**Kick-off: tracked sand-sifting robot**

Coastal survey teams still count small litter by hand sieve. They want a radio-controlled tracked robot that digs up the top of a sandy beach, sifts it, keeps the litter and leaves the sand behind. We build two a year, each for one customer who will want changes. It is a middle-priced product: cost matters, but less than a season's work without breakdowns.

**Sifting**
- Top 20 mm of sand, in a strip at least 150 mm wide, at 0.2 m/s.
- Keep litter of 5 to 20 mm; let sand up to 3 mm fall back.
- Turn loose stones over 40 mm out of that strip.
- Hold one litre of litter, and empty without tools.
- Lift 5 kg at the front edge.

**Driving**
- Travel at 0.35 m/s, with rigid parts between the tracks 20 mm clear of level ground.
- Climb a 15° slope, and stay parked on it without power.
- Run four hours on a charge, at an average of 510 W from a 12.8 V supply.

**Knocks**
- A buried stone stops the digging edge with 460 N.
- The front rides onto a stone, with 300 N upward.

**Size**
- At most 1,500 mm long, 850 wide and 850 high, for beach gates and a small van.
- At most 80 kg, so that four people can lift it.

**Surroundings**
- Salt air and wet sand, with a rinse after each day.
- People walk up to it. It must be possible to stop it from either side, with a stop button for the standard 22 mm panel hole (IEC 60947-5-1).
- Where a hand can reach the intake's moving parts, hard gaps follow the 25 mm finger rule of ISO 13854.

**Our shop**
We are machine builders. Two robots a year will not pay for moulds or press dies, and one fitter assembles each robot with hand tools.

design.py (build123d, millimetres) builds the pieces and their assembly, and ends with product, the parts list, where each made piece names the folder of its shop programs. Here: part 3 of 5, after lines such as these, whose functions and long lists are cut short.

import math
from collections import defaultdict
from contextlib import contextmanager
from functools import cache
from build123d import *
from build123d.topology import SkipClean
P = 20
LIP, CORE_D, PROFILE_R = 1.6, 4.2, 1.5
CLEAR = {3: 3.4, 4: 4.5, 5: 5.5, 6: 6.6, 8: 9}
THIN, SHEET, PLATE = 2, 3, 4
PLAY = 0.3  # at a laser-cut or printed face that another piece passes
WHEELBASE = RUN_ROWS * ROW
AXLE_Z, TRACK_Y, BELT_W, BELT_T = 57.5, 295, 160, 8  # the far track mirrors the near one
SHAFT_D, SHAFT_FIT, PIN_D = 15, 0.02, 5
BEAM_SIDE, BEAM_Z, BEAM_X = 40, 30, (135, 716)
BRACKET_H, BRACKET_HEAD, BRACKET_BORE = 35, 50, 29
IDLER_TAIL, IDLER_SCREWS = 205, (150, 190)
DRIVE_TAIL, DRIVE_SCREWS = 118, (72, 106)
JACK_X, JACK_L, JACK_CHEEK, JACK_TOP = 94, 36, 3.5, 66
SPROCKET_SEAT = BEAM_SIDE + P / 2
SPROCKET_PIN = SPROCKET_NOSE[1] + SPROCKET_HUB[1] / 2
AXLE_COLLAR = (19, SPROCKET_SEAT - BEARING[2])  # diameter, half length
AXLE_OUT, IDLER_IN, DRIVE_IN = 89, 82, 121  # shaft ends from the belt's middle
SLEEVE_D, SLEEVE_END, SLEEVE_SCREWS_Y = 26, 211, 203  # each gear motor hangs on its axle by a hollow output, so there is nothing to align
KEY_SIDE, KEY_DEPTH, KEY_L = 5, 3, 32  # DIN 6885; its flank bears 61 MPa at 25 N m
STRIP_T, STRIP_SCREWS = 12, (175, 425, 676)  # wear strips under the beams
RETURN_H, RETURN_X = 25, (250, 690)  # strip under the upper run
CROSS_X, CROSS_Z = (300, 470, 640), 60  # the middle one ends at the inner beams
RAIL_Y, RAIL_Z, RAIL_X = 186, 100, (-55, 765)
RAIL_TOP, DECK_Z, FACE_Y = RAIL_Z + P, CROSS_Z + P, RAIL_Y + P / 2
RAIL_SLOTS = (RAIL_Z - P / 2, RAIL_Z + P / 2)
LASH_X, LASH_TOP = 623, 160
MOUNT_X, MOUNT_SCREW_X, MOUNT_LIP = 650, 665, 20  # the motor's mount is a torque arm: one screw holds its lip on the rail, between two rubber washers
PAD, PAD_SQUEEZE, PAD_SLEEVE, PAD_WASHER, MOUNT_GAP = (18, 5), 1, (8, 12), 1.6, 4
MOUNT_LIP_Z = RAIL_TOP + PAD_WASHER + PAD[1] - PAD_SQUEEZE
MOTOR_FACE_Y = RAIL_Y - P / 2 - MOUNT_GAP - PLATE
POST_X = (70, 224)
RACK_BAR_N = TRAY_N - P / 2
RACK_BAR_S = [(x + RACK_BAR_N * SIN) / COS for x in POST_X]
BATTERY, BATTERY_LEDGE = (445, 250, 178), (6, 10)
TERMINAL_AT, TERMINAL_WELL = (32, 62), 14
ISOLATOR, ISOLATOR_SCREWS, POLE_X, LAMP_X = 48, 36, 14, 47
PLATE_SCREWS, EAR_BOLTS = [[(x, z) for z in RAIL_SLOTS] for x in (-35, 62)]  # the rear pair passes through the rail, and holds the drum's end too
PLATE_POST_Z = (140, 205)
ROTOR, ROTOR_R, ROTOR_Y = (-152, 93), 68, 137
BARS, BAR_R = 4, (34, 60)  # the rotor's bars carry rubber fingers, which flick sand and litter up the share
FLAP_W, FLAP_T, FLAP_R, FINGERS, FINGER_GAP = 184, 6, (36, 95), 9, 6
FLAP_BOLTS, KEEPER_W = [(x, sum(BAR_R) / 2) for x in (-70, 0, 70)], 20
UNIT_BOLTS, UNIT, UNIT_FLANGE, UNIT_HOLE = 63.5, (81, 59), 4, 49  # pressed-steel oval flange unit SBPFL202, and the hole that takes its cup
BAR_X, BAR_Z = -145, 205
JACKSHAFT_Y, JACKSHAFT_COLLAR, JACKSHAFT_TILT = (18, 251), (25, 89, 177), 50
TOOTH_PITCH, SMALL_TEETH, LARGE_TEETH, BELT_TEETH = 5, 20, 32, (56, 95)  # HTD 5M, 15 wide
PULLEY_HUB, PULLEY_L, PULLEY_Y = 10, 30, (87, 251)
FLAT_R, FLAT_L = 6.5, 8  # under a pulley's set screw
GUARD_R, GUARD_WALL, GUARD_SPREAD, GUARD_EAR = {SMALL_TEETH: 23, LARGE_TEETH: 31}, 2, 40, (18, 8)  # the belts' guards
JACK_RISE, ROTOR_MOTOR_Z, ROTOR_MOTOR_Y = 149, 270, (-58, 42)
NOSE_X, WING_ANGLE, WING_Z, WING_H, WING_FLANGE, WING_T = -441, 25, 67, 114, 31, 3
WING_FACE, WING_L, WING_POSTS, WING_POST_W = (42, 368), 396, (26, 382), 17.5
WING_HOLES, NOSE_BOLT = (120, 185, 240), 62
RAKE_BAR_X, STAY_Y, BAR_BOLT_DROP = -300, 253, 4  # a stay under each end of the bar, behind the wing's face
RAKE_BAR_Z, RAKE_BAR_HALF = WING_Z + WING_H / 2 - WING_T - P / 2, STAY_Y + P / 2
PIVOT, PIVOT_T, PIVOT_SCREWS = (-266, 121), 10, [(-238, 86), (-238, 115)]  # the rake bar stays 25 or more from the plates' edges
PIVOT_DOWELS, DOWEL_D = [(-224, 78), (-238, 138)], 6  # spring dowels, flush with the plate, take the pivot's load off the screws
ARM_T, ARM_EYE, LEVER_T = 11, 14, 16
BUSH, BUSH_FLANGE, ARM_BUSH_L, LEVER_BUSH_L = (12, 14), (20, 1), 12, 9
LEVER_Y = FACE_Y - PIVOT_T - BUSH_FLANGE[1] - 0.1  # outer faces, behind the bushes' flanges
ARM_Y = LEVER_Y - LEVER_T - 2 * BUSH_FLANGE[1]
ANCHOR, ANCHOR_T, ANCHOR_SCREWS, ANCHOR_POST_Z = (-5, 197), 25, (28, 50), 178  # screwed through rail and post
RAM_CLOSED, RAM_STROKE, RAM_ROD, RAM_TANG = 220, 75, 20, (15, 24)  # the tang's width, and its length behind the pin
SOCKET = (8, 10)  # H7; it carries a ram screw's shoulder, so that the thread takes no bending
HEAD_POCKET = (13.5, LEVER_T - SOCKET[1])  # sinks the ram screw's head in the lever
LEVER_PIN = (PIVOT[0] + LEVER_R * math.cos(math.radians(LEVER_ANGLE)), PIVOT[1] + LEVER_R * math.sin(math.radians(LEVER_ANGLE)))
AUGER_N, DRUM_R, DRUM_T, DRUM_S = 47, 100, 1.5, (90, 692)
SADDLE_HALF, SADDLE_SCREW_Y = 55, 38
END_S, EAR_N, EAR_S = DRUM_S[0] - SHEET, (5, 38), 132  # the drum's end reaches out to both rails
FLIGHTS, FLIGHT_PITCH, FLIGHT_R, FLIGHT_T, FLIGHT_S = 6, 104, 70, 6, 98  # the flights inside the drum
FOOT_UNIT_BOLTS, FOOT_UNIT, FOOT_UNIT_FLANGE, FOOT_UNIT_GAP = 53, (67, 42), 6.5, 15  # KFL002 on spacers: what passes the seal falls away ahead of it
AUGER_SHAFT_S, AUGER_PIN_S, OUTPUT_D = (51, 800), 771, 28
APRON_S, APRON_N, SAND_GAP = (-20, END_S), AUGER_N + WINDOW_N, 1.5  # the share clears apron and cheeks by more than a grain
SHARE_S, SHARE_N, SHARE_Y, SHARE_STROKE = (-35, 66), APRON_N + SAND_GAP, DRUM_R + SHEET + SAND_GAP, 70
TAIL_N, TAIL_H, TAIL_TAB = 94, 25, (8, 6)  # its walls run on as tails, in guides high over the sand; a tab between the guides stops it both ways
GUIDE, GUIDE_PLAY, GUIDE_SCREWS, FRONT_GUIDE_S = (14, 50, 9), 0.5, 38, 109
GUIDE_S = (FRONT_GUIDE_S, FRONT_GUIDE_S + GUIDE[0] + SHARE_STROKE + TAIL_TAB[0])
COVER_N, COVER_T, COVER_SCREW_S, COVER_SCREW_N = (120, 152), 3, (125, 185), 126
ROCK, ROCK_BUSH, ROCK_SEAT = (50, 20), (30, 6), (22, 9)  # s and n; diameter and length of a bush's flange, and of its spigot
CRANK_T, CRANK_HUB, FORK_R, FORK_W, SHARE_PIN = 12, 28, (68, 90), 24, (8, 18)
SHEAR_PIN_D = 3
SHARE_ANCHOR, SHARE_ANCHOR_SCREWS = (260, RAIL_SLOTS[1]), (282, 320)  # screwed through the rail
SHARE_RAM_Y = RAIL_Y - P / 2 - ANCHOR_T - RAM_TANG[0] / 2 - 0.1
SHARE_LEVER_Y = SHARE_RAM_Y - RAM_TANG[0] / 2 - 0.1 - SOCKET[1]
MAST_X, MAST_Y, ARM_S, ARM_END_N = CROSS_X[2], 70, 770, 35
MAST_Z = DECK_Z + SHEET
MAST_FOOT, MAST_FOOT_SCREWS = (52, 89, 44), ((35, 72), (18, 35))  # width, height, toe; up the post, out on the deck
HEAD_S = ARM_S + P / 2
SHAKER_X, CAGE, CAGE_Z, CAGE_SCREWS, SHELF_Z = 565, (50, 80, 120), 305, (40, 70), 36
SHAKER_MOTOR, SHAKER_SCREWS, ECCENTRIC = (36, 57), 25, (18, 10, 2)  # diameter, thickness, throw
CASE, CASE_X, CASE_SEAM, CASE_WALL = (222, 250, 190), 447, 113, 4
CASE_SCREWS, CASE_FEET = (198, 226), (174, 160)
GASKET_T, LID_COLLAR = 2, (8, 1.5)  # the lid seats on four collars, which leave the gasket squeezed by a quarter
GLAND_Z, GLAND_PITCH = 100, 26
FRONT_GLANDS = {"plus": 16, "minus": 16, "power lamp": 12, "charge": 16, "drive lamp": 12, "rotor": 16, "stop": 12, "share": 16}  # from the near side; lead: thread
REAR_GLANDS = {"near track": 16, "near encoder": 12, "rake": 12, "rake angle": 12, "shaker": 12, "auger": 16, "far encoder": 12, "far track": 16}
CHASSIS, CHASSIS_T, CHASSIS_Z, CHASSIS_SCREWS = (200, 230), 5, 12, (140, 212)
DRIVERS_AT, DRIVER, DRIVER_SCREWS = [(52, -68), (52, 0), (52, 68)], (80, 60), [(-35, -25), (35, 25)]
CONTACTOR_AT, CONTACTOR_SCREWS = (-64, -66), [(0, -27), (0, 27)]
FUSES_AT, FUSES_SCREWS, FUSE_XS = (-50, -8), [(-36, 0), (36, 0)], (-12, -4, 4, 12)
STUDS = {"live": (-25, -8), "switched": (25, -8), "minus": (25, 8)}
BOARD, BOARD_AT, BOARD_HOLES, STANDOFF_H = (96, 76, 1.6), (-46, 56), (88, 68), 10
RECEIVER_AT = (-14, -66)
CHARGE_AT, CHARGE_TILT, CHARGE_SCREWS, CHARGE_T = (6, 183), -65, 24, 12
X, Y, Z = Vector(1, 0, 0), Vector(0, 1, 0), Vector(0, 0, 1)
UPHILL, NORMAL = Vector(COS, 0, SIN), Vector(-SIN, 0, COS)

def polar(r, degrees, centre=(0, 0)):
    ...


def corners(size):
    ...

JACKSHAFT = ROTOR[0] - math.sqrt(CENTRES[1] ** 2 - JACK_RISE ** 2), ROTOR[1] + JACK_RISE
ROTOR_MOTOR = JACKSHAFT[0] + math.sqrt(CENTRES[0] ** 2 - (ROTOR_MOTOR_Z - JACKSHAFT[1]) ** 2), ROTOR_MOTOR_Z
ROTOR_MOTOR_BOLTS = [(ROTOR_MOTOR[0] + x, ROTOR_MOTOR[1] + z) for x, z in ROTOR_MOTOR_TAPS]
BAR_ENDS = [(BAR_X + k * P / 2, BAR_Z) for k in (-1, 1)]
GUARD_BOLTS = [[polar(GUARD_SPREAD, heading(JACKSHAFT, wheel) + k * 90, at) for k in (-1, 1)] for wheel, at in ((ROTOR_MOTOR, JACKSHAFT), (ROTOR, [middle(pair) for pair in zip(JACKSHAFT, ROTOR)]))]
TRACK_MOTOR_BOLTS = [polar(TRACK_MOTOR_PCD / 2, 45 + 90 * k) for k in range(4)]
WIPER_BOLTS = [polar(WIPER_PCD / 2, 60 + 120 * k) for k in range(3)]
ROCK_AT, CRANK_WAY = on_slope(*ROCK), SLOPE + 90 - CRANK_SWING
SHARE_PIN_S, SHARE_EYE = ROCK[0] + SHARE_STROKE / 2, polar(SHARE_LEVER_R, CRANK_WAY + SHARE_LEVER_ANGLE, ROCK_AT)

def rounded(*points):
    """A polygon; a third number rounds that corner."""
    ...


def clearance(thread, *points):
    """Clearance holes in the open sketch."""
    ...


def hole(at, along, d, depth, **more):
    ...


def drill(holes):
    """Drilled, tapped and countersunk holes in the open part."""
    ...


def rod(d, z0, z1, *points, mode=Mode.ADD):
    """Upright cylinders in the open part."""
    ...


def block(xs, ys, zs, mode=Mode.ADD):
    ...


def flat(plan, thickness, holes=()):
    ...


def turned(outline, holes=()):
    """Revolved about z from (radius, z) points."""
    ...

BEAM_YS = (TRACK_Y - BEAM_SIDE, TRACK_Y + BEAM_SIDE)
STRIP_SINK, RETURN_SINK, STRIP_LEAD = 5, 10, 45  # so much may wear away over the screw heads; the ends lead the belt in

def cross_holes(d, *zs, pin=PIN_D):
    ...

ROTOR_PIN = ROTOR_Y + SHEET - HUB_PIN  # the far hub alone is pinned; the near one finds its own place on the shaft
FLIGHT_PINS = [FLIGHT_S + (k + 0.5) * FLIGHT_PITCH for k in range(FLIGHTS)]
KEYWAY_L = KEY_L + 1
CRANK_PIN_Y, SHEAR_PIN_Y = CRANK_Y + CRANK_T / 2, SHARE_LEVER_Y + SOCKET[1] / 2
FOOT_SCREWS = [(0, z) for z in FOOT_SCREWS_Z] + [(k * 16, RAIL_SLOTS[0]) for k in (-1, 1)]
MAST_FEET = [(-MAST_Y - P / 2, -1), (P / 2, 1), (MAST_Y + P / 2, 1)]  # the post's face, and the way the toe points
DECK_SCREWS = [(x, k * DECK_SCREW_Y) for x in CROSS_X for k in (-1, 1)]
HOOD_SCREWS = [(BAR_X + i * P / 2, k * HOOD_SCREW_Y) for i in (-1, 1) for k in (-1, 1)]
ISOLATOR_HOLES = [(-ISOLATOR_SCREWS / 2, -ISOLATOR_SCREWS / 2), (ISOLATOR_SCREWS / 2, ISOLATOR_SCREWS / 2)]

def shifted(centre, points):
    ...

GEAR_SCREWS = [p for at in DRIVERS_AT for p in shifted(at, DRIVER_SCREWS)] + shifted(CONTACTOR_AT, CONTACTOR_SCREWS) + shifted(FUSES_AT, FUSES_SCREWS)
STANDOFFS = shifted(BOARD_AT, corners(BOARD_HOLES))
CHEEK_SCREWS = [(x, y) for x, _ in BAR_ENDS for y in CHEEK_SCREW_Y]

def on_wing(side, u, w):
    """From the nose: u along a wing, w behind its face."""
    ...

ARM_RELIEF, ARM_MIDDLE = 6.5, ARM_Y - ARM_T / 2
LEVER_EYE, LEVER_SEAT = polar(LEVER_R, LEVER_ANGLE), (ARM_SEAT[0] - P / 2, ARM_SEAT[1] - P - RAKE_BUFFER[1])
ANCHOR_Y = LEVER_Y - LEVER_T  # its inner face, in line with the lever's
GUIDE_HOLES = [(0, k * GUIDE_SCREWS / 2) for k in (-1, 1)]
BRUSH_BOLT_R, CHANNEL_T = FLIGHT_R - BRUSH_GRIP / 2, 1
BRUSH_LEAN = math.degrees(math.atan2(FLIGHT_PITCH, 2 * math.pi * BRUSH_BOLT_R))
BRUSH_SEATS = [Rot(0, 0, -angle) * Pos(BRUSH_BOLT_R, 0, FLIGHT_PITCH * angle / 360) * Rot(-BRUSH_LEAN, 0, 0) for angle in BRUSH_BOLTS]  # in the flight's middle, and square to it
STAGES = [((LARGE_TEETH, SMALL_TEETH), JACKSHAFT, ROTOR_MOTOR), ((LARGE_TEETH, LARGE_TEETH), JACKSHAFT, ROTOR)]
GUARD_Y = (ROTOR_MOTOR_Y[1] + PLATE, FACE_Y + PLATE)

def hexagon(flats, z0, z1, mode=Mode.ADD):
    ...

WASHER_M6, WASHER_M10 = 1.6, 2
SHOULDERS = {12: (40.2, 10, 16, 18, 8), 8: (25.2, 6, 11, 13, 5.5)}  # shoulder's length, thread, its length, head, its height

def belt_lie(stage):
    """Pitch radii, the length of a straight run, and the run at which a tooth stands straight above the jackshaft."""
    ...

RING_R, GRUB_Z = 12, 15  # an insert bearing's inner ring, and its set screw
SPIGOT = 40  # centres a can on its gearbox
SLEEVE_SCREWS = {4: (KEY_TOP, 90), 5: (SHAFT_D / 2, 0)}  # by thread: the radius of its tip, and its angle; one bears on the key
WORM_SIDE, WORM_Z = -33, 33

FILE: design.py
def make_auger_gearbox():
    """A worm box on three legs; z = 0 is the plate."""
    with BuildPart() as box:
        rod(13, 0, 16, *WIPER_BOLTS)
        rod(38, 1, 16)
        add(turned([(0, 14), (36, 14, 2), (38, 36), (40, 36), (40, 39), (34, 39), (32, 44, 2), (12, 45), (11, 49), (0, 49)]))
        with Locations(*[Rot(0, 0, 60 * k) * Pos(22, 0, 45) for k in range(6)]):
            Box(22, 2.4, 4)
        with Locations(*[Rot(0, 0, 30 + 120 * k) * Pos(40, 0, 36) for k in range(3)]):
            Cylinder(5, 12)
        with Locations(Plane((0, WORM_SIDE, WORM_Z), x_dir=Y, z_dir=X)):
            rod(24, -36, 36)
            rod(50, 30, 38)
        block((-22, 4), (14, 40), (39, 56))  # plug
        add(make_auger_motor(), mode=Mode.SUBTRACT)
        rod(OUTPUT_D + 0.2, 0, 30, mode=Mode.SUBTRACT)
        rod(6, 0, 12, *WIPER_BOLTS, mode=Mode.SUBTRACT)
    return box.part


def make_auger_motor():
    with BuildPart() as can:
        with BuildSketch(Plane((38, WORM_SIDE, WORM_Z), x_dir=Y, z_dir=X)):
            Circle(31)
        extrude(amount=68)
        fillet(can.edges().filter_by(GeomType.CIRCLE).sort_by(Axis.X)[-1], 7)
        with Locations(Plane((106, WORM_SIDE, WORM_Z), z_dir=X)):
            rod(18, 0, 5)
            rod(SPIGOT, -71, -68)
    return can.part


def make_auger_output():
    pin, deep = AUGER_PIN_S - HEAD_S - PLATE, AUGER_SHAFT_S[1] - HEAD_S - PLATE + 1
    return turned([(SHAFT_D / 2 + 0.5, pin - 7), (OUTPUT_D / 2, pin - 7), (OUTPUT_D / 2, 29.9), (0, 29.9), (0, deep), (SHAFT_D / 2 + SHAFT_FIT, deep), (SHAFT_D / 2 + SHAFT_FIT, pin - 6.5)], cross_holes(OUTPUT_D, pin))


def make_shaker_motor():
    r, length = SHAKER_MOTOR[0] / 2, SHAKER_MOTOR[1]
    with BuildPart() as motor:
        add(turned([(0, -3.5), (6.5, -3.5), (6.5, 0), (r, 0, 1), (r, length, 1), (6.5, length), (6.5, length + 4), (0, length + 4)]))
        rod(4.1, -4, 10, mode=Mode.SUBTRACT)
        rod(3, 0, 6, (0, -SHAKER_SCREWS / 2), (0, SHAKER_SCREWS / 2), mode=Mode.SUBTRACT)
        rod(8, length, length + 6, (0, -12))  # the lead's moulded outlet
    return motor.part


def make_shaker_shaft():
    with BuildPart() as spindle:
        rod(3.99, -22, 9.9)
        block((-2, -1.5), (-2, 2), (-22, -8), Mode.SUBTRACT)
    return spindle.part


def make_ram_housing():
    """The rear pin lies along y at the origin, the rod points to +z, the motor lies at -x."""
    width, top = RAM_TANG[0], RAM_CLOSED - RAM_TANG[1] - 1
    with BuildPart() as housing:
        with BuildSketch(Plane.XY.offset(14)):
            with Locations((-19, 0)):
                SlotCenterToCenter(38, 44)
        extrude(amount=30)
        fillet(housing.edges().group_by(Axis.Z)[0] + housing.edges().group_by(Axis.Z)[-1], 2.5)
        block((-10, 10), (-width / 2, width / 2), (0, 15))
        Cylinder(10, width, rotation=(90, 0, 0))
        Cylinder(4.05, width, rotation=(90, 0, 0), mode=Mode.SUBTRACT)
        rod(33, 44, top)
        rod(35, top - 14, top)
        rod(34, 44, 102, (-38, 0))
        rod(10, 5, 14, (-38, 0))  # cable gland
        rod(RAM_ROD + 0.2, 42, top, mode=Mode.SUBTRACT)
    return housing.part


def make_ram_rod():
    with BuildPart() as ram:
        rod(RAM_ROD, 44, RAM_CLOSED + 10)
        chamfer(ram.edges().group_by(Axis.Z)[-1], 2)
        for k in (-1, 1):
            block((-RAM_ROD, RAM_ROD), (k * RAM_TANG[0] / 2, k * RAM_ROD), (RAM_CLOSED - RAM_TANG[1], RAM_CLOSED + 10), Mode.SUBTRACT)
        drill([hole((0, RAM_ROD, RAM_CLOSED), -Y, 8.1, 2 * RAM_ROD)])
    return ram.part


# ======== Bought: battery and electrics

TERMINAL_Z = BATTERY[2] - TERMINAL_WELL + 3
TERMINALS = [(TERMINAL_AT[0], k * TERMINAL_AT[1]) for k in (-1, 1)]


def make_battery():
    length, width, height = BATTERY
    with BuildPart() as case:
        with BuildSketch():
            with Locations((length / 2, 0)):
                RectangleRounded(length, width - 3, 6)
        extrude(amount=height - 2)
        block((20, length - 20), (-width / 2 - BATTERY_LEDGE[0], width / 2 + BATTERY_LEDGE[0]), (0, BATTERY_LEDGE[1]))  # hold-down ledges
        with Locations(Location((0, 0, 0), (0, 45, 0))):
            Box(6, width, 6, mode=Mode.SUBTRACT)
        with BuildSketch(Plane.XY.offset(height - 24)):  # the lid's rim
            with Locations((length / 2, 0)):
                RectangleRounded(length + 3, width, 7)
        extrude(amount=22)
        for x in (-8, length - 1):  # handles
            block((x, x + 9), (-52, 52), (height - 26, height - 4))
        block((-6, -1.5), (-42, 42), (height - 30, height), Mode.SUBTRACT)
        block((length + 1.5, length + 6), (-42, 42), (height - 30, height), Mode.SUBTRACT)
        with Locations(*[(0, k * width / 2, height) for k in (-1, 1)]):
            Box(116, 184, 2 * TERMINAL_WELL, mode=Mode.SUBTRACT)
        with Locations((0, 0, height - 2)):
            add(make_battery_top(), mode=Mode.SUBTRACT)
        rod(22, height - TERMINAL_WELL, TERMINAL_Z, *TERMINALS)
        rod(8, TERMINAL_Z - 14, TERMINAL_Z, *TERMINALS, mode=Mode.SUBTRACT)
    return case.part


def make_battery_top():
    length, width, _ = BATTERY
    with BuildPart() as cover:
        with BuildSketch():
            with Locations((length / 2, 0)):
                RectangleRounded(length + 3, width, 7)
            with Locations((0, -width / 2), (0, width / 2)):
                Rectangle(116, 184, mode=Mode.SUBTRACT)
        extrude(amount=2)
        block((100, length - 40), (-80, 80), (-3, 0))
        block((96, length - 36), (-84, 84), (-6, -3))
        with BuildSketch(Plane.XY.offset(2)):  # the seam of the label's panel
            with Locations((length / 2 + 28, 0)):
                RectangleRounded(length - 90, width - 40, 10)
                RectangleRounded(length - 93, width - 43, 8.5, mode=Mode.SUBTRACT)
        extrude(amount=-0.8, mode=Mode.SUBTRACT)
    return cover.part


FUSE_H, LUG_T, COLLAR_T = 8, 2, 3


def make_main_fuse():
    with BuildSketch() as plan:
        RectangleRounded(20, 20, 3)
        clearance(8, (0, 0))
    return flat(plan.sketch, FUSE_H)


def make_fuse_collar():
    """Insulates the bolt from the plus lug, so that all current passes the fuse; z = 0 is the lug's top."""
    return turned([(4.1, 0.2 - LUG_T), (5.1, 0.2 - LUG_T), (5.1, 0), (8.5, 0), (8.5, COLLAR_T), (4.1, COLLAR_T)])


def make_battery_lug(bore):
    with BuildPart() as lug:
        rod(17, 0, LUG_T)
        block((-18, 0), (-4, 4), (0, LUG_T))
        with Locations(Plane((-14, 0, 4.5), z_dir=-X)):
            rod(9.8, 0, 14)
            rod(7.6, 3, 14, mode=Mode.SUBTRACT)
        rod(bore, 0, LUG_T, mode=Mode.SUBTRACT)
    return lug.part


def make_terminal_boot():
    """Pushed onto the bolt's head, which stands on z = 0."""
    with BuildPart() as boot:
        with BuildSketch():
            Circle(19)
            add(rounded((0, -11), (0, 11), (-31, 9, 3), (-31, -9, 3)))
        extrude(amount=15)
        fillet(boot.edges().group_by(Axis.Z)[-1], 2.5)
        hexagon(12.94, 0, 5.3, Mode.SUBTRACT)
        block((-32, -11), (-5, 5), (0, 7.5), Mode.SUBTRACT)
    return boot.part

def make_charge_plug():
    with BuildPart() as plug:
        with BuildSketch():
            add(rounded((-26, -7, 2), (0, -7), (4, -10), (26, -10, 3), (26, 10, 3), (4, 10), (0, 7), (-26, 7, 2)))
            clearance(4, (-CHARGE_SCREWS / 2, 0), (CHARGE_SCREWS / 2, 0))
        extrude(amount=CHARGE_T)
        drill([hole((26, y, CHARGE_T / 2), -X, d, 8) for y, d in ((-6, 5), (0, 2.5), (6, 5))])  # the middle contact tells of a charger
    return plug.part


FUSE_HOLDER_L, FUSE_TAG_Z = 34, 14  # to its end terminal and its side terminal


def make_fuse_holder():
    """Its cap lies under z = 0, and unscrews with the fuse."""
    with BuildPart() as holder:
        add(turned([(0, -12), (6.5, -12, 1), (6.5, -3), (8, -3), (8, 0), (6, 0), (6, 10), (5.5, 10), (5.5, FUSE_HOLDER_L - 5), (0, FUSE_HOLDER_L - 5)]))
        block((-2.4, 2.4), (-0.4, 0.4), (0, FUSE_HOLDER_L))
        block((-5.9, 0), (-0.4, 0.4), (FUSE_TAG_Z - 2.4, FUSE_TAG_Z + 2.4))
    return holder.part


def make_isolator_body():
    with BuildPart() as body:
        with BuildSketch():
            RectangleRounded(ISOLATOR - 3, ISOLATOR - 3, 3)
        extrude(amount=-44)
        with Locations(*[(x, y, -27) for x, y in corners((24, ISOLATOR - 3))]):  # terminals
            Box(10, 8, 12, mode=Mode.SUBTRACT)
        rod(4, -10, 0, *ISOLATOR_HOLES, mode=Mode.SUBTRACT)
        rod(8.1, -10, 0, mode=Mode.SUBTRACT)
    return body.part


def make_isolator_plate():
    with BuildPart() as plate:
        with BuildSketch():
            RectangleRounded(ISOLATOR, ISOLATOR, 3)
            Circle(4.1, mode=Mode.SUBTRACT)
            clearance(4, *ISOLATOR_HOLES)
        extrude(amount=7)
        rod(8.2, 4, 7, *ISOLATOR_HOLES, mode=Mode.SUBTRACT)
        with Locations(Location((0, 20.5, 7)), Location((-20.5, 0, 7), 90)):  # marks for on and off
            Box(1.2, 4, 1, mode=Mode.SUBTRACT)
    return plate.part


def make_isolator_knob():
    with BuildPart() as knob:
        rod(8, -SHEET - 9.9, 7.1)
        rod(34, 7.1, 13)
        with BuildSketch(Plane.XY.offset(13)):
            with Locations((0, -2)):
                SlotOverall(38, 10, rotation=90)
        extrude(amount=14, taper=4)
        fillet(knob.edges().group_by(Axis.Z)[-1], 1.5)
    return knob.part


def make_lamp():
    with BuildPart() as lamp:
        with BuildSketch():
            RectangleRounded(14, 14, 1.5)
        extrude(amount=4)
        chamfer(lamp.edges().group_by(Axis.Z)[-1], 1)
        rod(10, -20, 0)
    return lamp.part


def make_stop_body():
    with BuildPart() as body:
        add(turned([(0, -16), (11, -16), (11, 0), (15, 0), (15, 10, 1), (6.1, 10), (6.1, -8), (0, -8)]))
    return body.part


def make_stop_head():
    return turned([(0, -3), (6, -3), (6, 15), (20, 15), (20, 25, 5), (0, 28)])


def make_stop_contacts():
    with BuildPart() as contacts:
        block((-15, 15), (-18, 18), (-44, -12))
        rod(22, -16, -12, mode=Mode.SUBTRACT)
        with Locations(*[(x, y, -36) for x, y in corners((16, 36))]):
            Box(8, 8, 8, mode=Mode.SUBTRACT)
    return contacts.part


def make_enclosure():
    length, width, _ = CASE
    with BuildPart() as tub:
        with BuildSketch():
            RectangleRounded(length, width, 8)
        extrude(amount=CASE_SEAM)
        offset(amount=-CASE_WALL, openings=tub.faces().sort_by(Axis.Z)[-1])
        rod(20, 1, CASE_SEAM, *corners(CASE_SCREWS))
        rod(12, 1, CHASSIS_Z, *corners(CHASSIS_SCREWS), *corners(CASE_FEET))
        rod(LID_COLLAR[0], CASE_SEAM, LID_Z, *corners(CASE_SCREWS))
        rod(5, LID_Z - 14, LID_Z, *corners(CASE_SCREWS), mode=Mode.SUBTRACT)
        rod(4, CHASSIS_Z - 9, CHASSIS_Z, *corners(CHASSIS_SCREWS), mode=Mode.SUBTRACT)
        rod(5, 0, 9, *corners(CASE_FEET), mode=Mode.SUBTRACT)
        drill([hole(at, -out, size, CASE_WALL) for at, out, size in GLANDS.values()])  # drilled and tapped by hand; listed with the bought box
    return tub.part


GLANDS = {lead: (Vector(k * CASE[0] / 2, (j - (len(row) - 1) / 2) * GLAND_PITCH, GLAND_Z), X * k, size) for k, row in ((-1, FRONT_GLANDS), (1, REAR_GLANDS)) for j, (lead, size) in enumerate(row.items())}
LID_Z, LID_EAR, LID_GATE = CASE_SEAM + LID_COLLAR[1], 14, (14, 1)


def make_enclosure_gasket():
    with BuildSketch() as plan:
        RectangleRounded(CASE[0] - 1, CASE[1] - 1, 7.5)
        RectangleRounded(CASE[0] - 2 * CASE_WALL, CASE[1] - 2 * CASE_WALL, 4, mode=Mode.SUBTRACT)
        with Locations(*corners(CASE_SCREWS)):
            Circle(10)
            Circle(LID_COLLAR[0] / 2 + PLAY, mode=Mode.SUBTRACT)
    return flat(plan.sketch, GASKET_T)


def make_enclosure_lid():
    length, width, height = CASE[0], CASE[1], CASE[2] - LID_Z
    with BuildPart() as lid:
        with BuildSketch():
            RectangleRounded(length, width, 8)
        extrude(amount=height, taper=1.5)
        fillet(lid.edges().group_by(Axis.Z)[-1], 3)
        with BuildSketch():
            RectangleRounded(length - 2 * CASE_WALL, width - 2 * CASE_WALL, 4)
            with Locations(*corners((length - 14, width - 14))):
                RectangleRounded(34, 34, 12, mode=Mode.SUBTRACT)
        extrude(amount=height - CASE_WALL, taper=1.5, mode=Mode.SUBTRACT)
        with BuildSketch(Plane.XY.offset(LID_EAR)):  # the corners are scooped out over the screws
            with Locations(*corners((length, width))):
                RectangleRounded(39, 39, 8)
        extrude(amount=height, mode=Mode.SUBTRACT)
        rod(CLEAR[5], 0, LID_EAR, *corners(CASE_SCREWS), mode=Mode.SUBTRACT)
        rod(LID_GATE[0], height - LID_GATE[1], height, mode=Mode.SUBTRACT)  # the mould's gate lies in a dimple
    return lid.part


def make_gland(size):
    """Its seal closes on the lead."""
    flats, dome, top, bore = {12: (15, 16, 22, 6), 16: (19, 19, 25, 9)}[size]
    neck = max(6, 0.475 * size)
    with BuildPart() as gland:
        add(turned([(0, -8), (size / 2, -8), (size / 2, 0), (neck, 0), (neck, dome), (0.547 * flats, dome), (neck, top), (0, top)]))
        hexagon(flats, 0, 3.5)
        hexagon(flats, 5.5, dome)
        rod(bore, -8, top, mode=Mode.SUBTRACT)
    return gland.part


def make_motor_driver():
    length, width = DRIVER
    with BuildPart() as driver:
        with BuildSketch():
            RectangleRounded(length, width, 3)
            clearance(4, *DRIVER_SCREWS)
        extrude(amount=3)
        block((-28, 28), (-width / 2 + 2, width / 2 - 2), (3, 11))
        with Locations(*[(0, y, 19) for y in range(-24, 25, 6)]):  # heat sink
            Box(26, 2, 16)
        block((-28, -18), (-26, 26), (11, 23))  # screw terminals
        drill([hole((-23, y, 23), -Z, 4.5, 3) for y in (-20, -12, -4, 4, 12, 20)])
        rod(8, 11, 25, (19, -20), (19, 20))
        block((20, 27), (-10, 10), (11, 19))  # keyed signal plug
    return driver.part


def make_contactor():
    with BuildPart() as contactor:
        with BuildSketch():
            RectangleRounded(20, 66, 5)
            clearance(4, *CONTACTOR_SCREWS)
        extrude(amount=3)
        block((-20, 20), (-20, 20), (0, 36))
        rod(11, 36, 40, (0, -10), (0, 10))
        rod(6, 40, 48, (0, -10), (0, 10))
    return contactor.part


def make_fuse_block():
    with BuildPart() as holder:
        with BuildSketch():
            RectangleRounded(84, 34, 4)
            clearance(4, *FUSES_SCREWS)
        extrude(amount=3)
        block((-30, 30), (-17, 17), (3, 20))
        with Locations(*[(x, 0, 25) for x in FUSE_XS]):  # blade fuses
            Box(5, 19, 10)
        rod(5, 20, 30, *STUDS.values())
    return holder.part


def make_receiver():
    with BuildPart() as receiver:
        with BuildSketch():
            RectangleRounded(24, 44, 2)
        extrude(amount=13)
        block((-9, 9), (12, 22), (7, 13), Mode.SUBTRACT)
    return receiver.part


# ======== Placing: each copy is placed at the step of assembly that fits it

PLACES, BODIES, JOINS, STEPS = defaultdict(list), defaultdict(list), [], [[]]
SIDES = {-1: "near", 1: "far"}
FLIP = Rot(180, 0, 0)
CLAMP_GRIP = SHEET + BATTERY_LEDGE[1] + THIN
SLOT_SCREW = {THIN: ("Washer", 8), SHEET: ("Button", 8), PLATE: ("Washer", 10), 2 * SHEET: ("Washer", 12), CLAMP_GRIP: ("Button", 20), BRACKET_H: ("Button", 40),
              2 * P: ("Flange", 45)}  # by grip: each tip lies 5 deep in a slot of 6


def frame(at, z_dir=Z, x_dir=X):
    return Location(Plane(at, x_dir=x_dir, z_dir=z_dir))


def across(x, y, z, side=-1):
    """Its z points across the robot to that side, and its y up."""
    return frame((x, y, z), Y * side, X * -side)


def on_rack(s, y, n):
    return frame(UPHILL * s + Y * y + NORMAL * n, NORMAL, UPHILL)


def beside_rack(s, y, n):
    """Its z points outward, and its x up the slope."""
    return frame(on_rack(s, y, n).position, Y * y, UPHILL)


def on_auger(s):
    return frame(UPHILL * s + NORMAL * AUGER_N, UPHILL, -NORMAL)


def spots(place, points, z=0):
    return [place * Pos(x, y, z) for x, y in points]


def outward(place, length):
    return place.z_axis.direction * length


def copy(piece, place, body="frame"):
    PLACES[piece].append(place)
    BODIES[body].append(f"{piece}-{len(PLACES[piece])}")
    return BODIES[body][-1]


def step(copies, *moves, **how):
    """The moves lead from the copies' place outward."""
    if len(moves) == 1:
        how |= {"from": list(moves[0].normalized()), "travel": moves[0].length}
    elif moves:
        how["path"] = [list(move) for move in moves]
    STEPS[-1].append({"put": copies, **how})
    return copies


def put(piece, place, *moves, body="frame", **how):
    return step([copy(piece, place, body)], *moves, **how)[0]


@contextmanager
def aside(name, *moves):
    STEPS.append([])
    yield
    steps = STEPS.pop()
    STEPS[-1].append({"group": name, "steps": steps})
    step(["@" + name], *moves)


def join(kind, first, *others):
    JOINS.extend([first, other, kind] for other in others)


def fasten(piece, places, travel, body="frame", then=()):
    """Screws or nuts that all come from their own +z."""
    return step([copy(piece, place, body) for place in places], outward(places[0], travel), *then)


def screws(d, length, places, body="frame", kind="Button screw", then=()):
    return fasten(f"{kind} M{d}x{length}", places, length + 2, body, then)


def bolts(d, length, places, grip, body="frame"):
    screws(d, length, places, body)
    fasten(f"Lock nut M{d}", [place * Pos(0, 0, -grip) * FLIP for place in places], length - grip + 2, body)


def set_screw(d, length, place, r, angle, body):
    """Its tip lies at r from the z axis of place."""
    screws(d, length, [place * Rot(0, 0, angle) * Pos(r + length, 0, 0) * Rot(0, 90, 0)], body, "Set screw")


def cross_pin(length, place, body, *through, d=PIN_D):
    pin = fasten(f"Spring pin {d}x{length}", [place * Pos(0, length / 2, 0) * Rot(-90, 0, 0)], length + 2, body)[0]
    join("press", pin, *through)


def hammer_nuts(seats, body="frame"):
    """A seat lies in a profile's face, with z out of it and x along the slot."""
    for seat in seats:
        put("Hammer nut", seat * Pos(0, 0, -LIP), outward(seat, 8), body=body, turn={"at": list(seat.position), "axis": list(outward(seat, 1)), "angle": 90})


def slot_screws(seats, grip, body="frame", then=()):
    kind, length = SLOT_SCREW[grip]
    screws(5, length, [seat * Pos(0, 0, grip) for seat in seats], body, kind + " screw", then)


def post_screw(x, y, z):
    screws(5, 50, [Pos(x, y, z) * FLIP], kind="Flange screw")


def bolt_on(piece, place, seats, grip, *moves, body="frame"):
    hammer_nuts(seats, body)
    name = put(piece, place, *(moves or [outward(seats[0], 30)]), body=body)
    slot_screws(seats, grip, body)
    return name


def side_seats(side, y, level=(), upright=()):
    """Seats at (x, z) in a face that looks to that side."""
    return [frame((x, y, z), Y * side, along) for along, points in ((X, level), (Z, upright)) for x, z in points]


def end_cap(profile_copy, at, out):
    join("press", put("End cap", frame(at, out, Z.cross(out)), out * 12), profile_copy)


def gear_motor(name, place, output, output_place, body, move):
    gearbox, can, spindle = step([copy(name + " gearbox", place), copy(name + " motor", place), copy(output, output_place, body)], move)
    join("press", can, gearbox)  # sold bolted together
    return spindle


def flange_unit(place, body, *moves, piece="Flange unit"):
    step([copy(piece, place), copy(piece + " ring", place, body)], *moves)


def lock_ring(place, body):
    set_screw(4, 4, place * Pos(0, 0, GRUB_Z), SHAFT_D / 2, 90, body)


UNIT_HOLES = [(-UNIT_BOLTS / 2, 0), (UNIT_BOLTS / 2, 0)]


def place_beam(y, *moves):
    """With its wear strip, its jacking screw, and the nut for the front member."""
    with aside(f"beam at {y}", *moves):
        put("Track beam", Pos(0, y, BEAM_Z))
        seats = [frame((x, y, BEAM_Z - P / 2), -Z) for x in STRIP_SCREWS]
        hammer_nuts(seats)
        put("Wear strip", frame((0, y, BEAM_Z - P / 2 - STRIP_T / 2), Y), -Z * 20)
        screws(5, 12, [seat * Pos(0, 0, STRIP_T - STRIP_SINK) for seat in seats], kind="Sunk screw", then=[-Z * STRIP_SINK])
        with aside(f"jacking screw at {y}", -X * 20):
            put("Hexagon bolt M5x35", frame((JACK_X + JACK_L / 2 + 3.5, y, BEAM_Z), -X, Y))
            put("Nut M5", frame((BEAM_X[0], y, BEAM_Z), -X, Y), X * 25)
        hammer_nuts([Pos(CROSS_X[0], y, BEAM_Z + P / 2)])


def place_base():
    def seats(x, ys):
        return [Pos(x, k * y, BEAM_Z + P / 2) for y in ys for k in SIDES]

    def end_caps(member, x, y):
        for side in SIDES:
            end_cap(member, (x, side * (y + P / 2), CROSS_Z), Y * side)

    end_caps(put("Front member", frame((CROSS_X[0], 0, CROSS_Z), Z, Y)), CROSS_X[0], BEAM_YS[1])
    for seat in seats(CROSS_X[0], BEAM_YS):
        place_beam(round(seat.position.Y), -Z * 30)
        slot_screws([seat], 2 * P)
    for piece, x, ys in (("Middle member", CROSS_X[1], BEAM_YS[:1]), ("Rear member", CROSS_X[2], BEAM_YS)):
        end_caps(bolt_on(piece, frame((x, 0, CROSS_Z), Z, Y), seats(x, ys), 2 * P), x, ys[-1])
    for side in SIDES:
        rail = bolt_on("Base rail", Pos(0, side * RAIL_Y, RAIL_Z), [frame((x, side * RAIL_Y, DECK_Z), Z, Y) for x in CROSS_X], 2 * P)
        end_cap(rail, (RAIL_X[1], side * RAIL_Y, RAIL_Z), X)
        under_strip = [frame((x, side * TRACK_Y, DECK_Z), Z, Y) for x in CROSS_X[::2]]
        hammer_nuts(under_strip)
        put("Return strip", across(0, side * TRACK_Y, DECK_Z + RETURN_H / 2), Z * 30)
        screws(5, 20, [seat * Pos(0, 0, RETURN_H - RETURN_SINK) for seat in under_strip], kind="Sunk screw", then=[Z * RETURN_SINK])
        bolt_on("Lashing plate", across(LASH_X, side * FACE_Y, 0, side), side_seats(side, side * FACE_Y, [(LASH_X, z) for z in RAIL_SLOTS]), SHEET)


def place_track_motor(side, body):
    """Slid onto the axle's keyed end, with its torque arm."""
    face = across(WHEELBASE, side * MOTOR_FACE_Y, AXLE_Z, side)
    put("Key", across(WHEELBASE, side * (TRACK_Y - DRIVE_IN + KEYWAY_L - KEY_L), AXLE_Z, side), Z * 10, body=body)
    with aside(body + " motor", Y * -side * 45):
        put(f"{SIDES[side].title()} motor mount", face)
        gear_motor("Track", face, "Track motor shaft", face, body, Y * -side * 50)
        screws(5, 12, spots(face, TRACK_MOTOR_BOLTS, PLATE))
    for (thread, (r, angle)), length in zip(SLEEVE_SCREWS.items(), (4, 6)):
        set_screw(thread, length, across(WHEELBASE, side * SLEEVE_SCREWS_Y, AXLE_Z, side), r, angle, body)


def place_axle(side, driven):
    """Returns its sprockets."""
    body, centre = f"{SIDES[side]} {'drive' if driven else 'idler'}", side * TRACK_Y
    x, tail, bolts_at = (WHEELBASE, -X, DRIVE_SCREWS) if driven else (0, X, IDLER_SCREWS)
    seats = [Pos(x + tail.X * at, centre + k * BEAM_SIDE, BEAM_Z + P / 2) for at in bolts_at for k in SIDES]
    hammer_nuts(seats)
    sprockets, pads = [], Pos(MOUNT_SCREW_X, side * RAIL_Y, RAIL_TOP)
    if driven:
        hammer_nuts([pads])
        put("Large washer", pads, Z * 20)
        put("Rubber washer", pads * Pos(0, 0, PAD_WASHER - PAD_SQUEEZE / 2), Z * 20)
    with aside(body + " axle", *[Z * 4, X * 200] if driven else [Z * 100]):
        spindle = put("Drive shaft" if driven else "Idler shaft", across(x, centre, AXLE_Z, side), body=body)
        for k in (-side, side):
            y = centre + k * BEAM_SIDE
            with aside(f"{body} bracket {k}", Y * k * 80):
                bracket = put("Drive bracket" if driven else "Idler bracket", frame((x, y - k * P / 2, AXLE_Z), Y * k, tail))
                seat = across(x, centre + k * AXLE_COLLAR[1], AXLE_Z, k)
                rings = step([copy("Bearing outer ring", seat), copy("Bearing inner ring", seat, body)], Y * k * 15)
                join("press", rings[0], bracket)
                join("press", rings[1], spindle)
                if not driven:
                    put("Jack block", Pos(JACK_X, y, AXLE_Z), -Z * 40)
                    grip = P + 2 * (PLAY + JACK_CHEEK)
                    bolts(5, 35, [across(JACK_X, y + k * grip / 2, AXLE_Z, k)], grip)
            seat = across(x, centre + k * SPROCKET_SEAT, AXLE_Z, k)
            sprockets.append(put("Sprocket", seat, Y * k * 55, body=body))
            cross_pin(40, seat * Pos(0, 0, SPROCKET_PIN), body, sprockets[-1], spindle)
        if driven:
            place_track_motor(side, body)
    slot_screws(seats, BRACKET_H)
    if driven:
        put("Pad sleeve", pads * Pos(0, 0, PAD_WASHER), Z * 20)
        put("Rubber washer", pads * Pos(0, 0, MOUNT_LIP_Z + PLATE - PAD_SQUEEZE / 2 - RAIL_TOP), Z * 20)
        put("Large washer", pads * Pos(0, 0, PAD_WASHER + PAD_SLEEVE[1]), Z * 20)
        screws(5, 20, [pads * Pos(0, 0, 2 * PAD_WASHER + PAD_SLEEVE[1])])
    return sprockets


def place_rack():
    for side in SIDES:
        y = side * FACE_Y
        rail_seats = side_seats(side, y, PLATE_SCREWS)
        hammer_nuts(rail_seats)
        for piece, x in zip(("Short post", "Tall post"), POST_X):
            put(piece, frame((x, side * RAIL_Y, RAIL_TOP), Y, Z), Z * 30)
            post_screw(x, side * RAIL_Y, DECK_Z)
        screws_at = shifted((POST_X[1], 0), FOOT_SCREWS)
        bolt_on("Foot plate", across(POST_X[1], y, 0, side), side_seats(side, y, screws_at[2:], screws_at[:2]), SHEET)
        hammer_nuts(side_seats(side, y, upright=[(POST_X[0], z) for z in PLATE_POST_Z]))
    place_side_plate(1)
    for s, x in zip(RACK_BAR_S, POST_X):
        place = on_rack(s, 0, RACK_BAR_N)
        put("Rack bar", place * Rot(0, 0, 90), NORMAL * 40)
        for side in SIDES:
            screws(5, 35, [across(x, side * FACE_Y, place.position.Z, side)], kind="Flange screw")


def place_side_plate(side):
    y = side * FACE_Y
    with aside(f"{SIDES[side]} plate", Y * side * 60):
        plate = put(f"{SIDES[side].title()} plate", across(0, y + PLATE * (side > 0), 0))
        pivot = put("Pivot block", across(PIVOT[0], y + PIVOT_T * (side < 0), PIVOT[1]), Y * -side * 20)
        for dowel in fasten("Pivot dowel", side_seats(side, y + side * PLATE, PIVOT_DOWELS), 20):
            join("press", dowel, plate, pivot)
        screws(5, 12, side_seats(side, y + side * PLATE, PIVOT_SCREWS))
        if side < 0:
            plug = across(CHARGE_AT[0], y - PLATE, CHARGE_AT[1]) * Rot(0, 0, CHARGE_TILT)
            put("Charge plug", plug, -Y * 20)
            screws(4, 16, spots(plug, [(k * CHARGE_SCREWS / 2, 0) for k in SIDES], CHARGE_T))
    slot_screws(side_seats(side, y, PLATE_SCREWS, [(POST_X[0], z) for z in PLATE_POST_Z]), PLATE)


def on_rock(y, way=-Y):
    """On the rock shaft's axis, with x along the forks."""
    along = polar(1, CRANK_WAY)
    return frame((ROCK_AT[0], y, ROCK_AT[1]), way, (along[0], 0, along[1]))


def place_share():
    with aside("share", NORMAL * 80):
        share = put("Share", on_rack(SHARE_S[0], 0, SHARE_N), body="share")
        for side in SIDES:
            join("weld", put("Share pin", beside_rack(SHARE_PIN_S, side * SHARE_Y, TAIL_N), Y * side * 10, body="share"), share)
    for side in SIDES:
        cheek = side * (DRUM_R + SHEET)
        for guide in [beside_rack(s, cheek, TAIL_N) for s in GUIDE_S]:
            put("Share guide", guide, Y * side * 15)
            screws(4, 12, spots(guide, GUIDE_HOLES, GUIDE[2]))
        put("Rock bush", beside_rack(ROCK[0], cheek, ROCK[1]), Y * side * 15)
    spindle = put("Rock shaft", on_rock(0, Y), Y * 240, body="rock shaft")
    for side in SIDES:
        crank = put("Share crank", on_rock(side * CRANK_PIN_Y + CRANK_T / 2), Y * side * 35, body="rock shaft")
        cross_pin(28, on_rock(side * CRANK_PIN_Y), "rock shaft", crank, spindle)
    lever = put("Share lever", on_rock(SHARE_LEVER_Y + SOCKET[1]), Y * 20, body="rock shaft")
    cross_pin(28, on_rock(SHEAR_PIN_Y), "rock shaft", lever, spindle, d=SHEAR_PIN_D)


SHARE_RAM_WAY = Vector(SHARE_EYE[0] - SHARE_ANCHOR[0], 0, SHARE_EYE[1] - SHARE_ANCHOR[1])
SHARE_RAM = frame((SHARE_ANCHOR[0], SHARE_RAM_Y, SHARE_ANCHOR[1]), SHARE_RAM_WAY, SHARE_RAM_WAY.cross(Y))


def ram_nut(screw, body):
    fasten("Washer M6", [screw * FLIP], 12, body)
    fasten("Lock nut M6", [screw * FLIP * Pos(0, 0, WASHER_M6)], 10, body)


def place_share_ram():
    (x, z), face, eye = SHARE_ANCHOR, RAIL_Y - P / 2 - ANCHOR_T, across(SHARE_EYE[0], SHARE_LEVER_Y, SHARE_EYE[1], 1)
    with aside("share ram", Z * 100, X * 400):
        put("Share anchor", across(x, face, z, 1))
        step([copy("Share ram housing", SHARE_RAM, "share ram"), copy("Share ram rod", SHARE_RAM * Pos(0, 0, SHARE_RAM_WAY.length - RAM_CLOSED), "share ram rod")], -Y * 60)
        fasten("Ram screw", [across(x, face + SOCKET[1], z)], 45)
    screws(5, 35, side_seats(1, FACE_Y, [(at, z) for at in SHARE_ANCHOR_SCREWS]), kind="Flange screw")
    fasten("Ram screw", [eye], 90, "rock shaft")
    ram_nut(eye, "rock shaft")


def place_auger():
    spindle, grip = put("Auger shaft", on_auger(0), body="auger"), (FLIGHT_T + 2 * CHANNEL_T) * math.cos(math.radians(BRUSH_LEAN))
    for s in FLIGHT_PINS:
        place = on_auger(s - FLIGHT_PITCH / 2)
        flight = put("Auger flight", place, UPHILL * (AUGER_SHAFT_S[1] - s + FLIGHT_PITCH), body="auger")
        cross_pin(28, on_auger(s), "auger", flight, spindle)
        put("Flight brush", place, body="auger", in_place="wound")
        for seat in BRUSH_SEATS:
            bolts(4, 16, [place * seat * Pos(0, 0, grip / 2)], grip, "auger")
    join("press", put("Shaft seal", on_auger(DRUM_S[0]), -UPHILL * 50, body="auger"), spindle)


def place_sieve():
    faces = [s + P / 2 for s in RACK_BAR_S]
    seats = [frame(on_rack(s, k * SADDLE_SCREW_Y, RACK_BAR_N).position, UPHILL, Y) for s in faces for k in SIDES]
    hammer_nuts(seats)
    with aside("sieve", -NORMAL * 22, UPHILL * 900):
        drum = put("Sieve drum", on_auger(DRUM_S[0]))
        end = put("Drum end", on_auger(END_S), -UPHILL * 60)
        join("weld", drum, end, *[put("Drum saddle", on_auger(s), NORMAL * 40) for s in faces])
        cheeks = [put("Intake cheek", frame(Y * (side * DRUM_R + SHEET * (side > 0)), -Y, UPHILL), NORMAL * 80) for side in SIDES]
        join("weld", end, *cheeks)
        join("weld", drum, *cheeks)
        join("weld", put("Apron", on_rack(0, 0, APRON_N - THIN), -UPHILL * 20), end, *cheeks)
        unit, holes = on_auger(END_S - FOOT_UNIT_GAP) * FLIP * Rot(0, 0, -90), [(k * FOOT_UNIT_BOLTS / 2, 0) for k in SIDES]
        screws(6, 35, [spot * FLIP for spot in spots(unit, holes, -FOOT_UNIT_GAP - SHEET)])
        fasten("Bearing spacer", spots(unit, holes, -FOOT_UNIT_GAP), 35)
        flange_unit(unit, "auger", -UPHILL * 20, piece="Auger bearing")
        fasten("Lock nut M6", spots(unit, holes, FOOT_UNIT_FLANGE), 14)
        with aside("auger", UPHILL * 700):
            place_auger()
        lock_ring(unit, "auger")
        place_share()
        put("Intake cover", on_rack(0, 0, 0), NORMAL * 70)
        for side in SIDES:
            screws(4, 8, [beside_rack(s, side * (DRUM_R + SHEET + COVER_T), COVER_SCREW_N) for s in COVER_SCREW_S])
    slot_screws(seats, SHEET)
    for side in SIDES:
        bolts(5, 35, side_seats(side, side * (FACE_Y + PLATE), EAR_BOLTS), PLATE + P + PLAY + SHEET)


def pulley_turn(stage, wheel):
    """How far its set screw leans from upright when its grooves take the belt's teeth."""
    radii, straight, first = belt_lie(stage)
    return math.remainder(math.degrees(first / radii[0] - (first - wheel * straight) / radii[wheel]), 360 / STAGES[stage][0][wheel])


def place_pulley(stage, wheel, body, move):
    teeth, (x, z) = STAGES[stage][0][wheel], STAGES[stage][1 + wheel]
    place, large = across(x, PULLEY_Y[stage], z) * Rot(0, 0, 90 + pulley_turn(stage, wheel)), teeth == LARGE_TEETH
    put({"jackshaft": "Large pulley", "rotor": "Rotor pulley", "rotor motor": "Small pulley"}[body], place, move, body=body)
    set_screw(5, 10 if large else 6, place * Pos(0, 0, PULLEY_HUB / 2), FLAT_R if large else 5, 0, body)


def place_guard(stage, piece, move):
    put(piece, across(0, GUARD_Y[stage], 0), move)
    bolts(5, 20, side_seats(1, GUARD_Y[stage] + GUARD_EAR[1], GUARD_BOLTS[stage]), GUARD_EAR[1] + PLATE)


def place_toothed_belt(stage, piece):
    _, (x0, z0), (x1, z1) = STAGES[stage]
    put(piece, frame((x0, PULLEY_Y[stage] - (PULLEY_L + PULLEY_HUB) / 2, z0), -Y, (x1 - x0, 0, z1 - z0)), in_place="wound")  # with the slots slack: round the flanged pulley, then onto the plain one


def place_rotor():
    axis = Pos(ROTOR[0], 0, ROTOR[1]) * Rot(0, -pulley_turn(1, 1), 0)
    bar_faces = [axis * frame((0, 0, 0), Z, Y) * Rot(45 + 360 / BARS * k, 0, 0) * Pos(0, 0, -SHEET / 2) for k in range(BARS)]
    with aside("rotor", -Y * 70, -X * 200):
        hubs = []
        for side in SIDES:
            with aside(f"rotor end {side}", *[Y * 30] * (side > 0)):
                place = axis * across(0, side * (ROTOR_Y + SHEET), 0, -side)
                disc = put("Rotor disc", place * Rot(0, 0, 45), body="rotor")
                hubs.append(put("Rotor hub", place, Y * -side * 10, body="rotor"))
            if side < 0:
                bars = step([copy("Rotor bar", face, "rotor") for face in bar_faces], Y * 10)
            join("weld", disc, hubs[-1], *bars)
        spindle = put("Rotor shaft", axis * across(0, 0, 0, 1), Y * 400, body="rotor")
        cross_pin(28, axis * across(0, ROTOR_PIN, 0), "rotor", hubs[1], spindle)
        for face in bar_faces:
            put("Rotor flap", face * Pos(0, 0, -FLAP_T), outward(face, -10), body="rotor")
            put("Flap keeper", face * Pos(0, 0, -FLAP_T - THIN), outward(face, -10), body="rotor")
            bolts(5, 20, [spot * FLIP for spot in spots(face, FLAP_BOLTS, -FLAP_T - THIN)], SHEET + FLAP_T + THIN, "rotor")
    place_rotor_unit(1)

    face = across(ROTOR_MOTOR[0], ROTOR_MOTOR_Y[1], ROTOR_MOTOR[1])
    inner, outer = [across(JACKSHAFT[0], y, JACKSHAFT[1]) * Rot(0, 0, JACKSHAFT_TILT) for y in (ROTOR_MOTOR_Y[1], FACE_Y)]
    with aside("rotor drive", -Y * 60, -X * 200):
        put("Motor bar", frame((BAR_X, 0, BAR_Z), X, Y))
        bolt_on("Hood", Pos(0, 0, BAR_Z - P / 2 - THIN), [frame((*at, BAR_Z - P / 2), -Z, Y) for at in HOOD_SCREWS], THIN)
        bolt_on("Jackshaft cheek", across(0, ROTOR_MOTOR_Y[1] + PLATE, 0), [frame((*at, BAR_Z + P / 2), Z, Y) for at in CHEEK_SCREWS], PLATE)
        flange_unit(inner, "jackshaft", -Y * 20)
        bolts(6, 20, [spot * FLIP for spot in spots(inner, UNIT_HOLES, -PLATE)], PLATE + UNIT_FLANGE)
        gear_motor("Rotor", face, "Rotor motor shaft", face * Rot(0, 0, 90 + pulley_turn(0, 1)), "rotor motor", -Y * 60)
        screws(5, 12, side_seats(1, ROTOR_MOTOR_Y[1] + PLATE, ROTOR_MOTOR_BOLTS))
        place_pulley(0, 1, "rotor motor", Y * 40)
        with aside("jackshaft", Y * 80):
            put("Jackshaft", across(JACKSHAFT[0], 0, JACKSHAFT[1], 1), body="jackshaft")
            place_pulley(0, 0, "jackshaft", -Y * 80)
        place_toothed_belt(0, "Motor belt")
        lock_ring(inner, "jackshaft")
        place_guard(0, "Motor guard", Y * 220)
        flange_unit(outer, "jackshaft", Y * 80)
    screws(5, 16, side_seats(1, FACE_Y + PLATE, BAR_ENDS))
    bolts(6, 20, [spot * FLIP for spot in spots(outer, UNIT_HOLES, -PLATE)], PLATE + UNIT_FLANGE)
    lock_ring(outer, "jackshaft")
    place_pulley(1, 0, "jackshaft", Y * 40)
    place_pulley(1, 1, "rotor", Y * 40)
    place_toothed_belt(1, "Rotor belt")
    place_guard(1, "Rotor guard", Y * 60)


def place_near_side():
    place_ram()
    place_rake_lever()
    place_side_plate(-1)
    screws(5, 16, side_seats(-1, -FACE_Y - PLATE, BAR_ENDS))
    place_rotor_unit(-1)
    place_rake()
    put("Pivot spacer", across(PIVOT[0], ARM_Y + BUSH_FLANGE[1], PIVOT[1], 1), Z * 40)  # in the place of a lever, on the far side
    for side in SIDES:
        screw = across(PIVOT[0], side * (FACE_Y - SHOULDERS[BUSH[0]][0]), PIVOT[1], side)
        fasten("Pivot screw", [screw], 60)
        fasten("Washer M10", [screw * FLIP], 18)
        fasten("Lock nut M10", [screw * FLIP * Pos(0, 0, WASHER_M10)], 16)


def place_rotor_unit(side):
    unit = across(ROTOR[0], side * (FACE_Y + PLATE), ROTOR[1], side)
    flange_unit(unit, "rotor", Y * side * 60)
    bolts(6, 20, spots(unit, UNIT_HOLES, UNIT_FLANGE), UNIT_FLANGE + PLATE)
    lock_ring(unit, "rotor")


RAM_Y = RAM_TANG[0] / 2 + 0.1 - ANCHOR_Y
RAM_WAY = Vector(LEVER_PIN[0] - ANCHOR[0], 0, LEVER_PIN[1] - ANCHOR[1])
RAM = frame((ANCHOR[0], RAM_Y, ANCHOR[1]), RAM_WAY, Y.cross(RAM_WAY))


def place_ram():
    with aside("ram", Z * 25, -Y * 100):
        put("Ram anchor", across(ANCHOR[0], -ANCHOR_Y, ANCHOR[1]))
        step([copy("Ram housing", RAM, "ram"), copy("Ram rod", RAM * Pos(0, 0, RAM_WAY.length - RAM_CLOSED), "ram rod")], Y * 60)
        fasten("Ram screw", [across(ANCHOR[0], -ANCHOR_Y - SOCKET[1], ANCHOR[1], 1)], 45)
    for x in ANCHOR_SCREWS:
        post_screw(x, -RAIL_Y, DECK_Z)
    screws(5, 35, [frame((POST_X[0] + P / 2, -RAIL_Y, ANCHOR_POST_Z), X, Y)], kind="Flange screw")

def place_rake_lever():
    lever_at, screw = across(PIVOT[0], LEVER_T - LEVER_Y, PIVOT[1]), across(LEVER_PIN[0], HEAD_POCKET[1] + SHOULDERS[SOCKET[0]][0] - LEVER_Y, LEVER_PIN[1])
    with aside("rake lever", -Y * 30, -X * 150):
        lever = put("Rake lever", lever_at, body="rake lever")
        for face in (lever_at * Pos(0, 0, LEVER_T), lever_at * FLIP):
            join("press", put("Lever bush", face, outward(face, 15), body="rake lever"), lever)
        seat = Pos((lever_at * Pos(*LEVER_SEAT, LEVER_T / 2)).position)
        step([copy(piece, seat, "rake lever") for piece in ("Rake buffer foot", "Rake buffer")], Z * 25)
        fasten("Ram screw", [screw], 50, "rake lever")
    ram_nut(screw, "rake lever")


def place_rake():
    top, bottom, nose = WING_Z + WING_H / 2, WING_Z - WING_H / 2, Pos(NOSE_X, 0, 0)
    with aside("rake", Z * 2, -X * 150):
        put("Rake bar", frame((RAKE_BAR_X, 0, RAKE_BAR_Z), Z, Y), body="rake")
        for side in SIDES:
            y = side * ARM_MIDDLE
            arm = put("Rake arm", across(PIVOT[0], y + ARM_T / 2, PIVOT[1]), X * 30, body="rake")
            screws(5, 25, [Pos(RAKE_BAR_X, y, PIVOT[1] + ARM_EYE)], "rake")
            screws(5, 30, [frame((RAKE_BAR_X - P / 2, y, RAKE_BAR_Z - BAR_BOLT_DROP), -X, Y)], "rake")
            join("press", put("Pivot bush", across(PIVOT[0], side * ARM_Y, PIVOT[1], side), Y * side * 20, body="rake"), arm)
        for side in SIDES:
            along, behind = Vector(*on_wing(side, 1, 0)), Vector(*on_wing(side, 0, 1))
            posts = [on_wing(side, u, WING_POST_W) for u in WING_POSTS]
            stay = Pos(RAKE_BAR_X, side * STAY_Y, 0)
            with aside(f"{SIDES[side]} wing", Y * side * 100):
                put("Rake wing", frame((NOSE_X, 0, WING_Z), behind, along), body="rake")
                for at, face in zip(posts, (along, X)):
                    put("Rake post", nose * frame((*at, WING_Z), face, Z), behind * 40, body="rake")
                put("Rake stay", stay * frame((0, 0, WING_Z - P / 2), X, Z), behind * 40, body="rake")
                screws(5, 12, [spot * FLIP for spot in (*spots(nose, posts[1:], bottom), stay * Pos(0, 0, bottom))], "rake")
                screws(5, 12, spots(nose, posts[1:], top), "rake")
            screws(5, 35, [stay * Pos(0, 0, top)], "rake")
        for face in (nose * Pos(0, 0, top), nose * Pos(0, 0, bottom) * FLIP):
            put("Nose plate", face, outward(face, 20), body="rake")
            screws(5, 16, spots(face, [on_wing(k, WING_POSTS[0], WING_POST_W) for k in SIDES], THIN), "rake")
            for spot in spots(face, [on_wing(k, NOSE_BOLT, WING_POST_W) for k in SIDES], THIN):
                screws(5, 12, [spot], "rake")
                put("Lock nut M5", spot * Pos(0, 0, -THIN - WING_T) * FLIP, outward(face, -40), X * 400, body="rake")


CASE_BASE = Pos(CASE_X, 0, MAST_Z)
CHASSIS_TOP = CASE_BASE * Pos(0, 0, CHASSIS_Z + CHASSIS_T)
BOARD_BASE = CHASSIS_TOP * Pos(*BOARD_AT, STANDOFF_H)


def place_deck():
    toes = [[frame((MAST_X, y + k * out, DECK_Z), Z, Y) for out in MAST_FOOT_SCREWS[1]] for y, k in MAST_FEET]
    hammer_nuts(sum(toes, []))
    bolt_on("Deck", Pos(0, 0, DECK_Z), [frame((*at, DECK_Z), Z, Y) for at in DECK_SCREWS], SHEET, Z * 70)
    return toes


def place_enclosure():
    with aside("enclosure", X * 500):
        put("Enclosure", CASE_BASE)
        for at, out, size in GLANDS.values():
            put(f"Cable gland M{size}", CASE_BASE * frame(at, out, Y), out * 12)
        with aside("chassis", Z * 120):
            chassis = put("Chassis plate", CASE_BASE * Pos(0, 0, CHASSIS_Z))
            for piece, at in [("Motor driver", at) for at in DRIVERS_AT] + [("Contactor", CONTACTOR_AT), ("Fuse block", FUSES_AT)]:
                put(piece, CHASSIS_TOP * Pos(*at), Z * 60)
            screws(4, 8, spots(CHASSIS_TOP, GEAR_SCREWS, 3))
            join("glue", put("Receiver", CHASSIS_TOP * Pos(*RECEIVER_AT), Z * 60), chassis)  # on foam tape
            fasten("Standoff", spots(CHASSIS_TOP, STANDOFFS), 10)
            put("Control board", BOARD_BASE, Z * 60)
            screws(3, 6, spots(BOARD_BASE, corners(BOARD_HOLES), BOARD[2]), kind="Cap screw")
        screws(4, 12, spots(CHASSIS_TOP, corners(CHASSIS_SCREWS)))
        put("Enclosure gasket", CASE_BASE * Pos(0, 0, CASE_SEAM), Z * 10)
        put("Enclosure lid", CASE_BASE * Pos(0, 0, LID_Z), Z * 10)
        screws(5, 25, spots(CASE_BASE, corners(CASE_SCREWS), LID_Z + LID_EAR))
    screws(5, 10, [spot * FLIP for spot in spots(CASE_BASE, corners(CASE_FEET), -SHEET)])


SHAKER = Pos(SHAKER_X, 0, CAGE_Z + SHELF_Z)
AUGER_HEAD = on_auger(HEAD_S + PLATE)
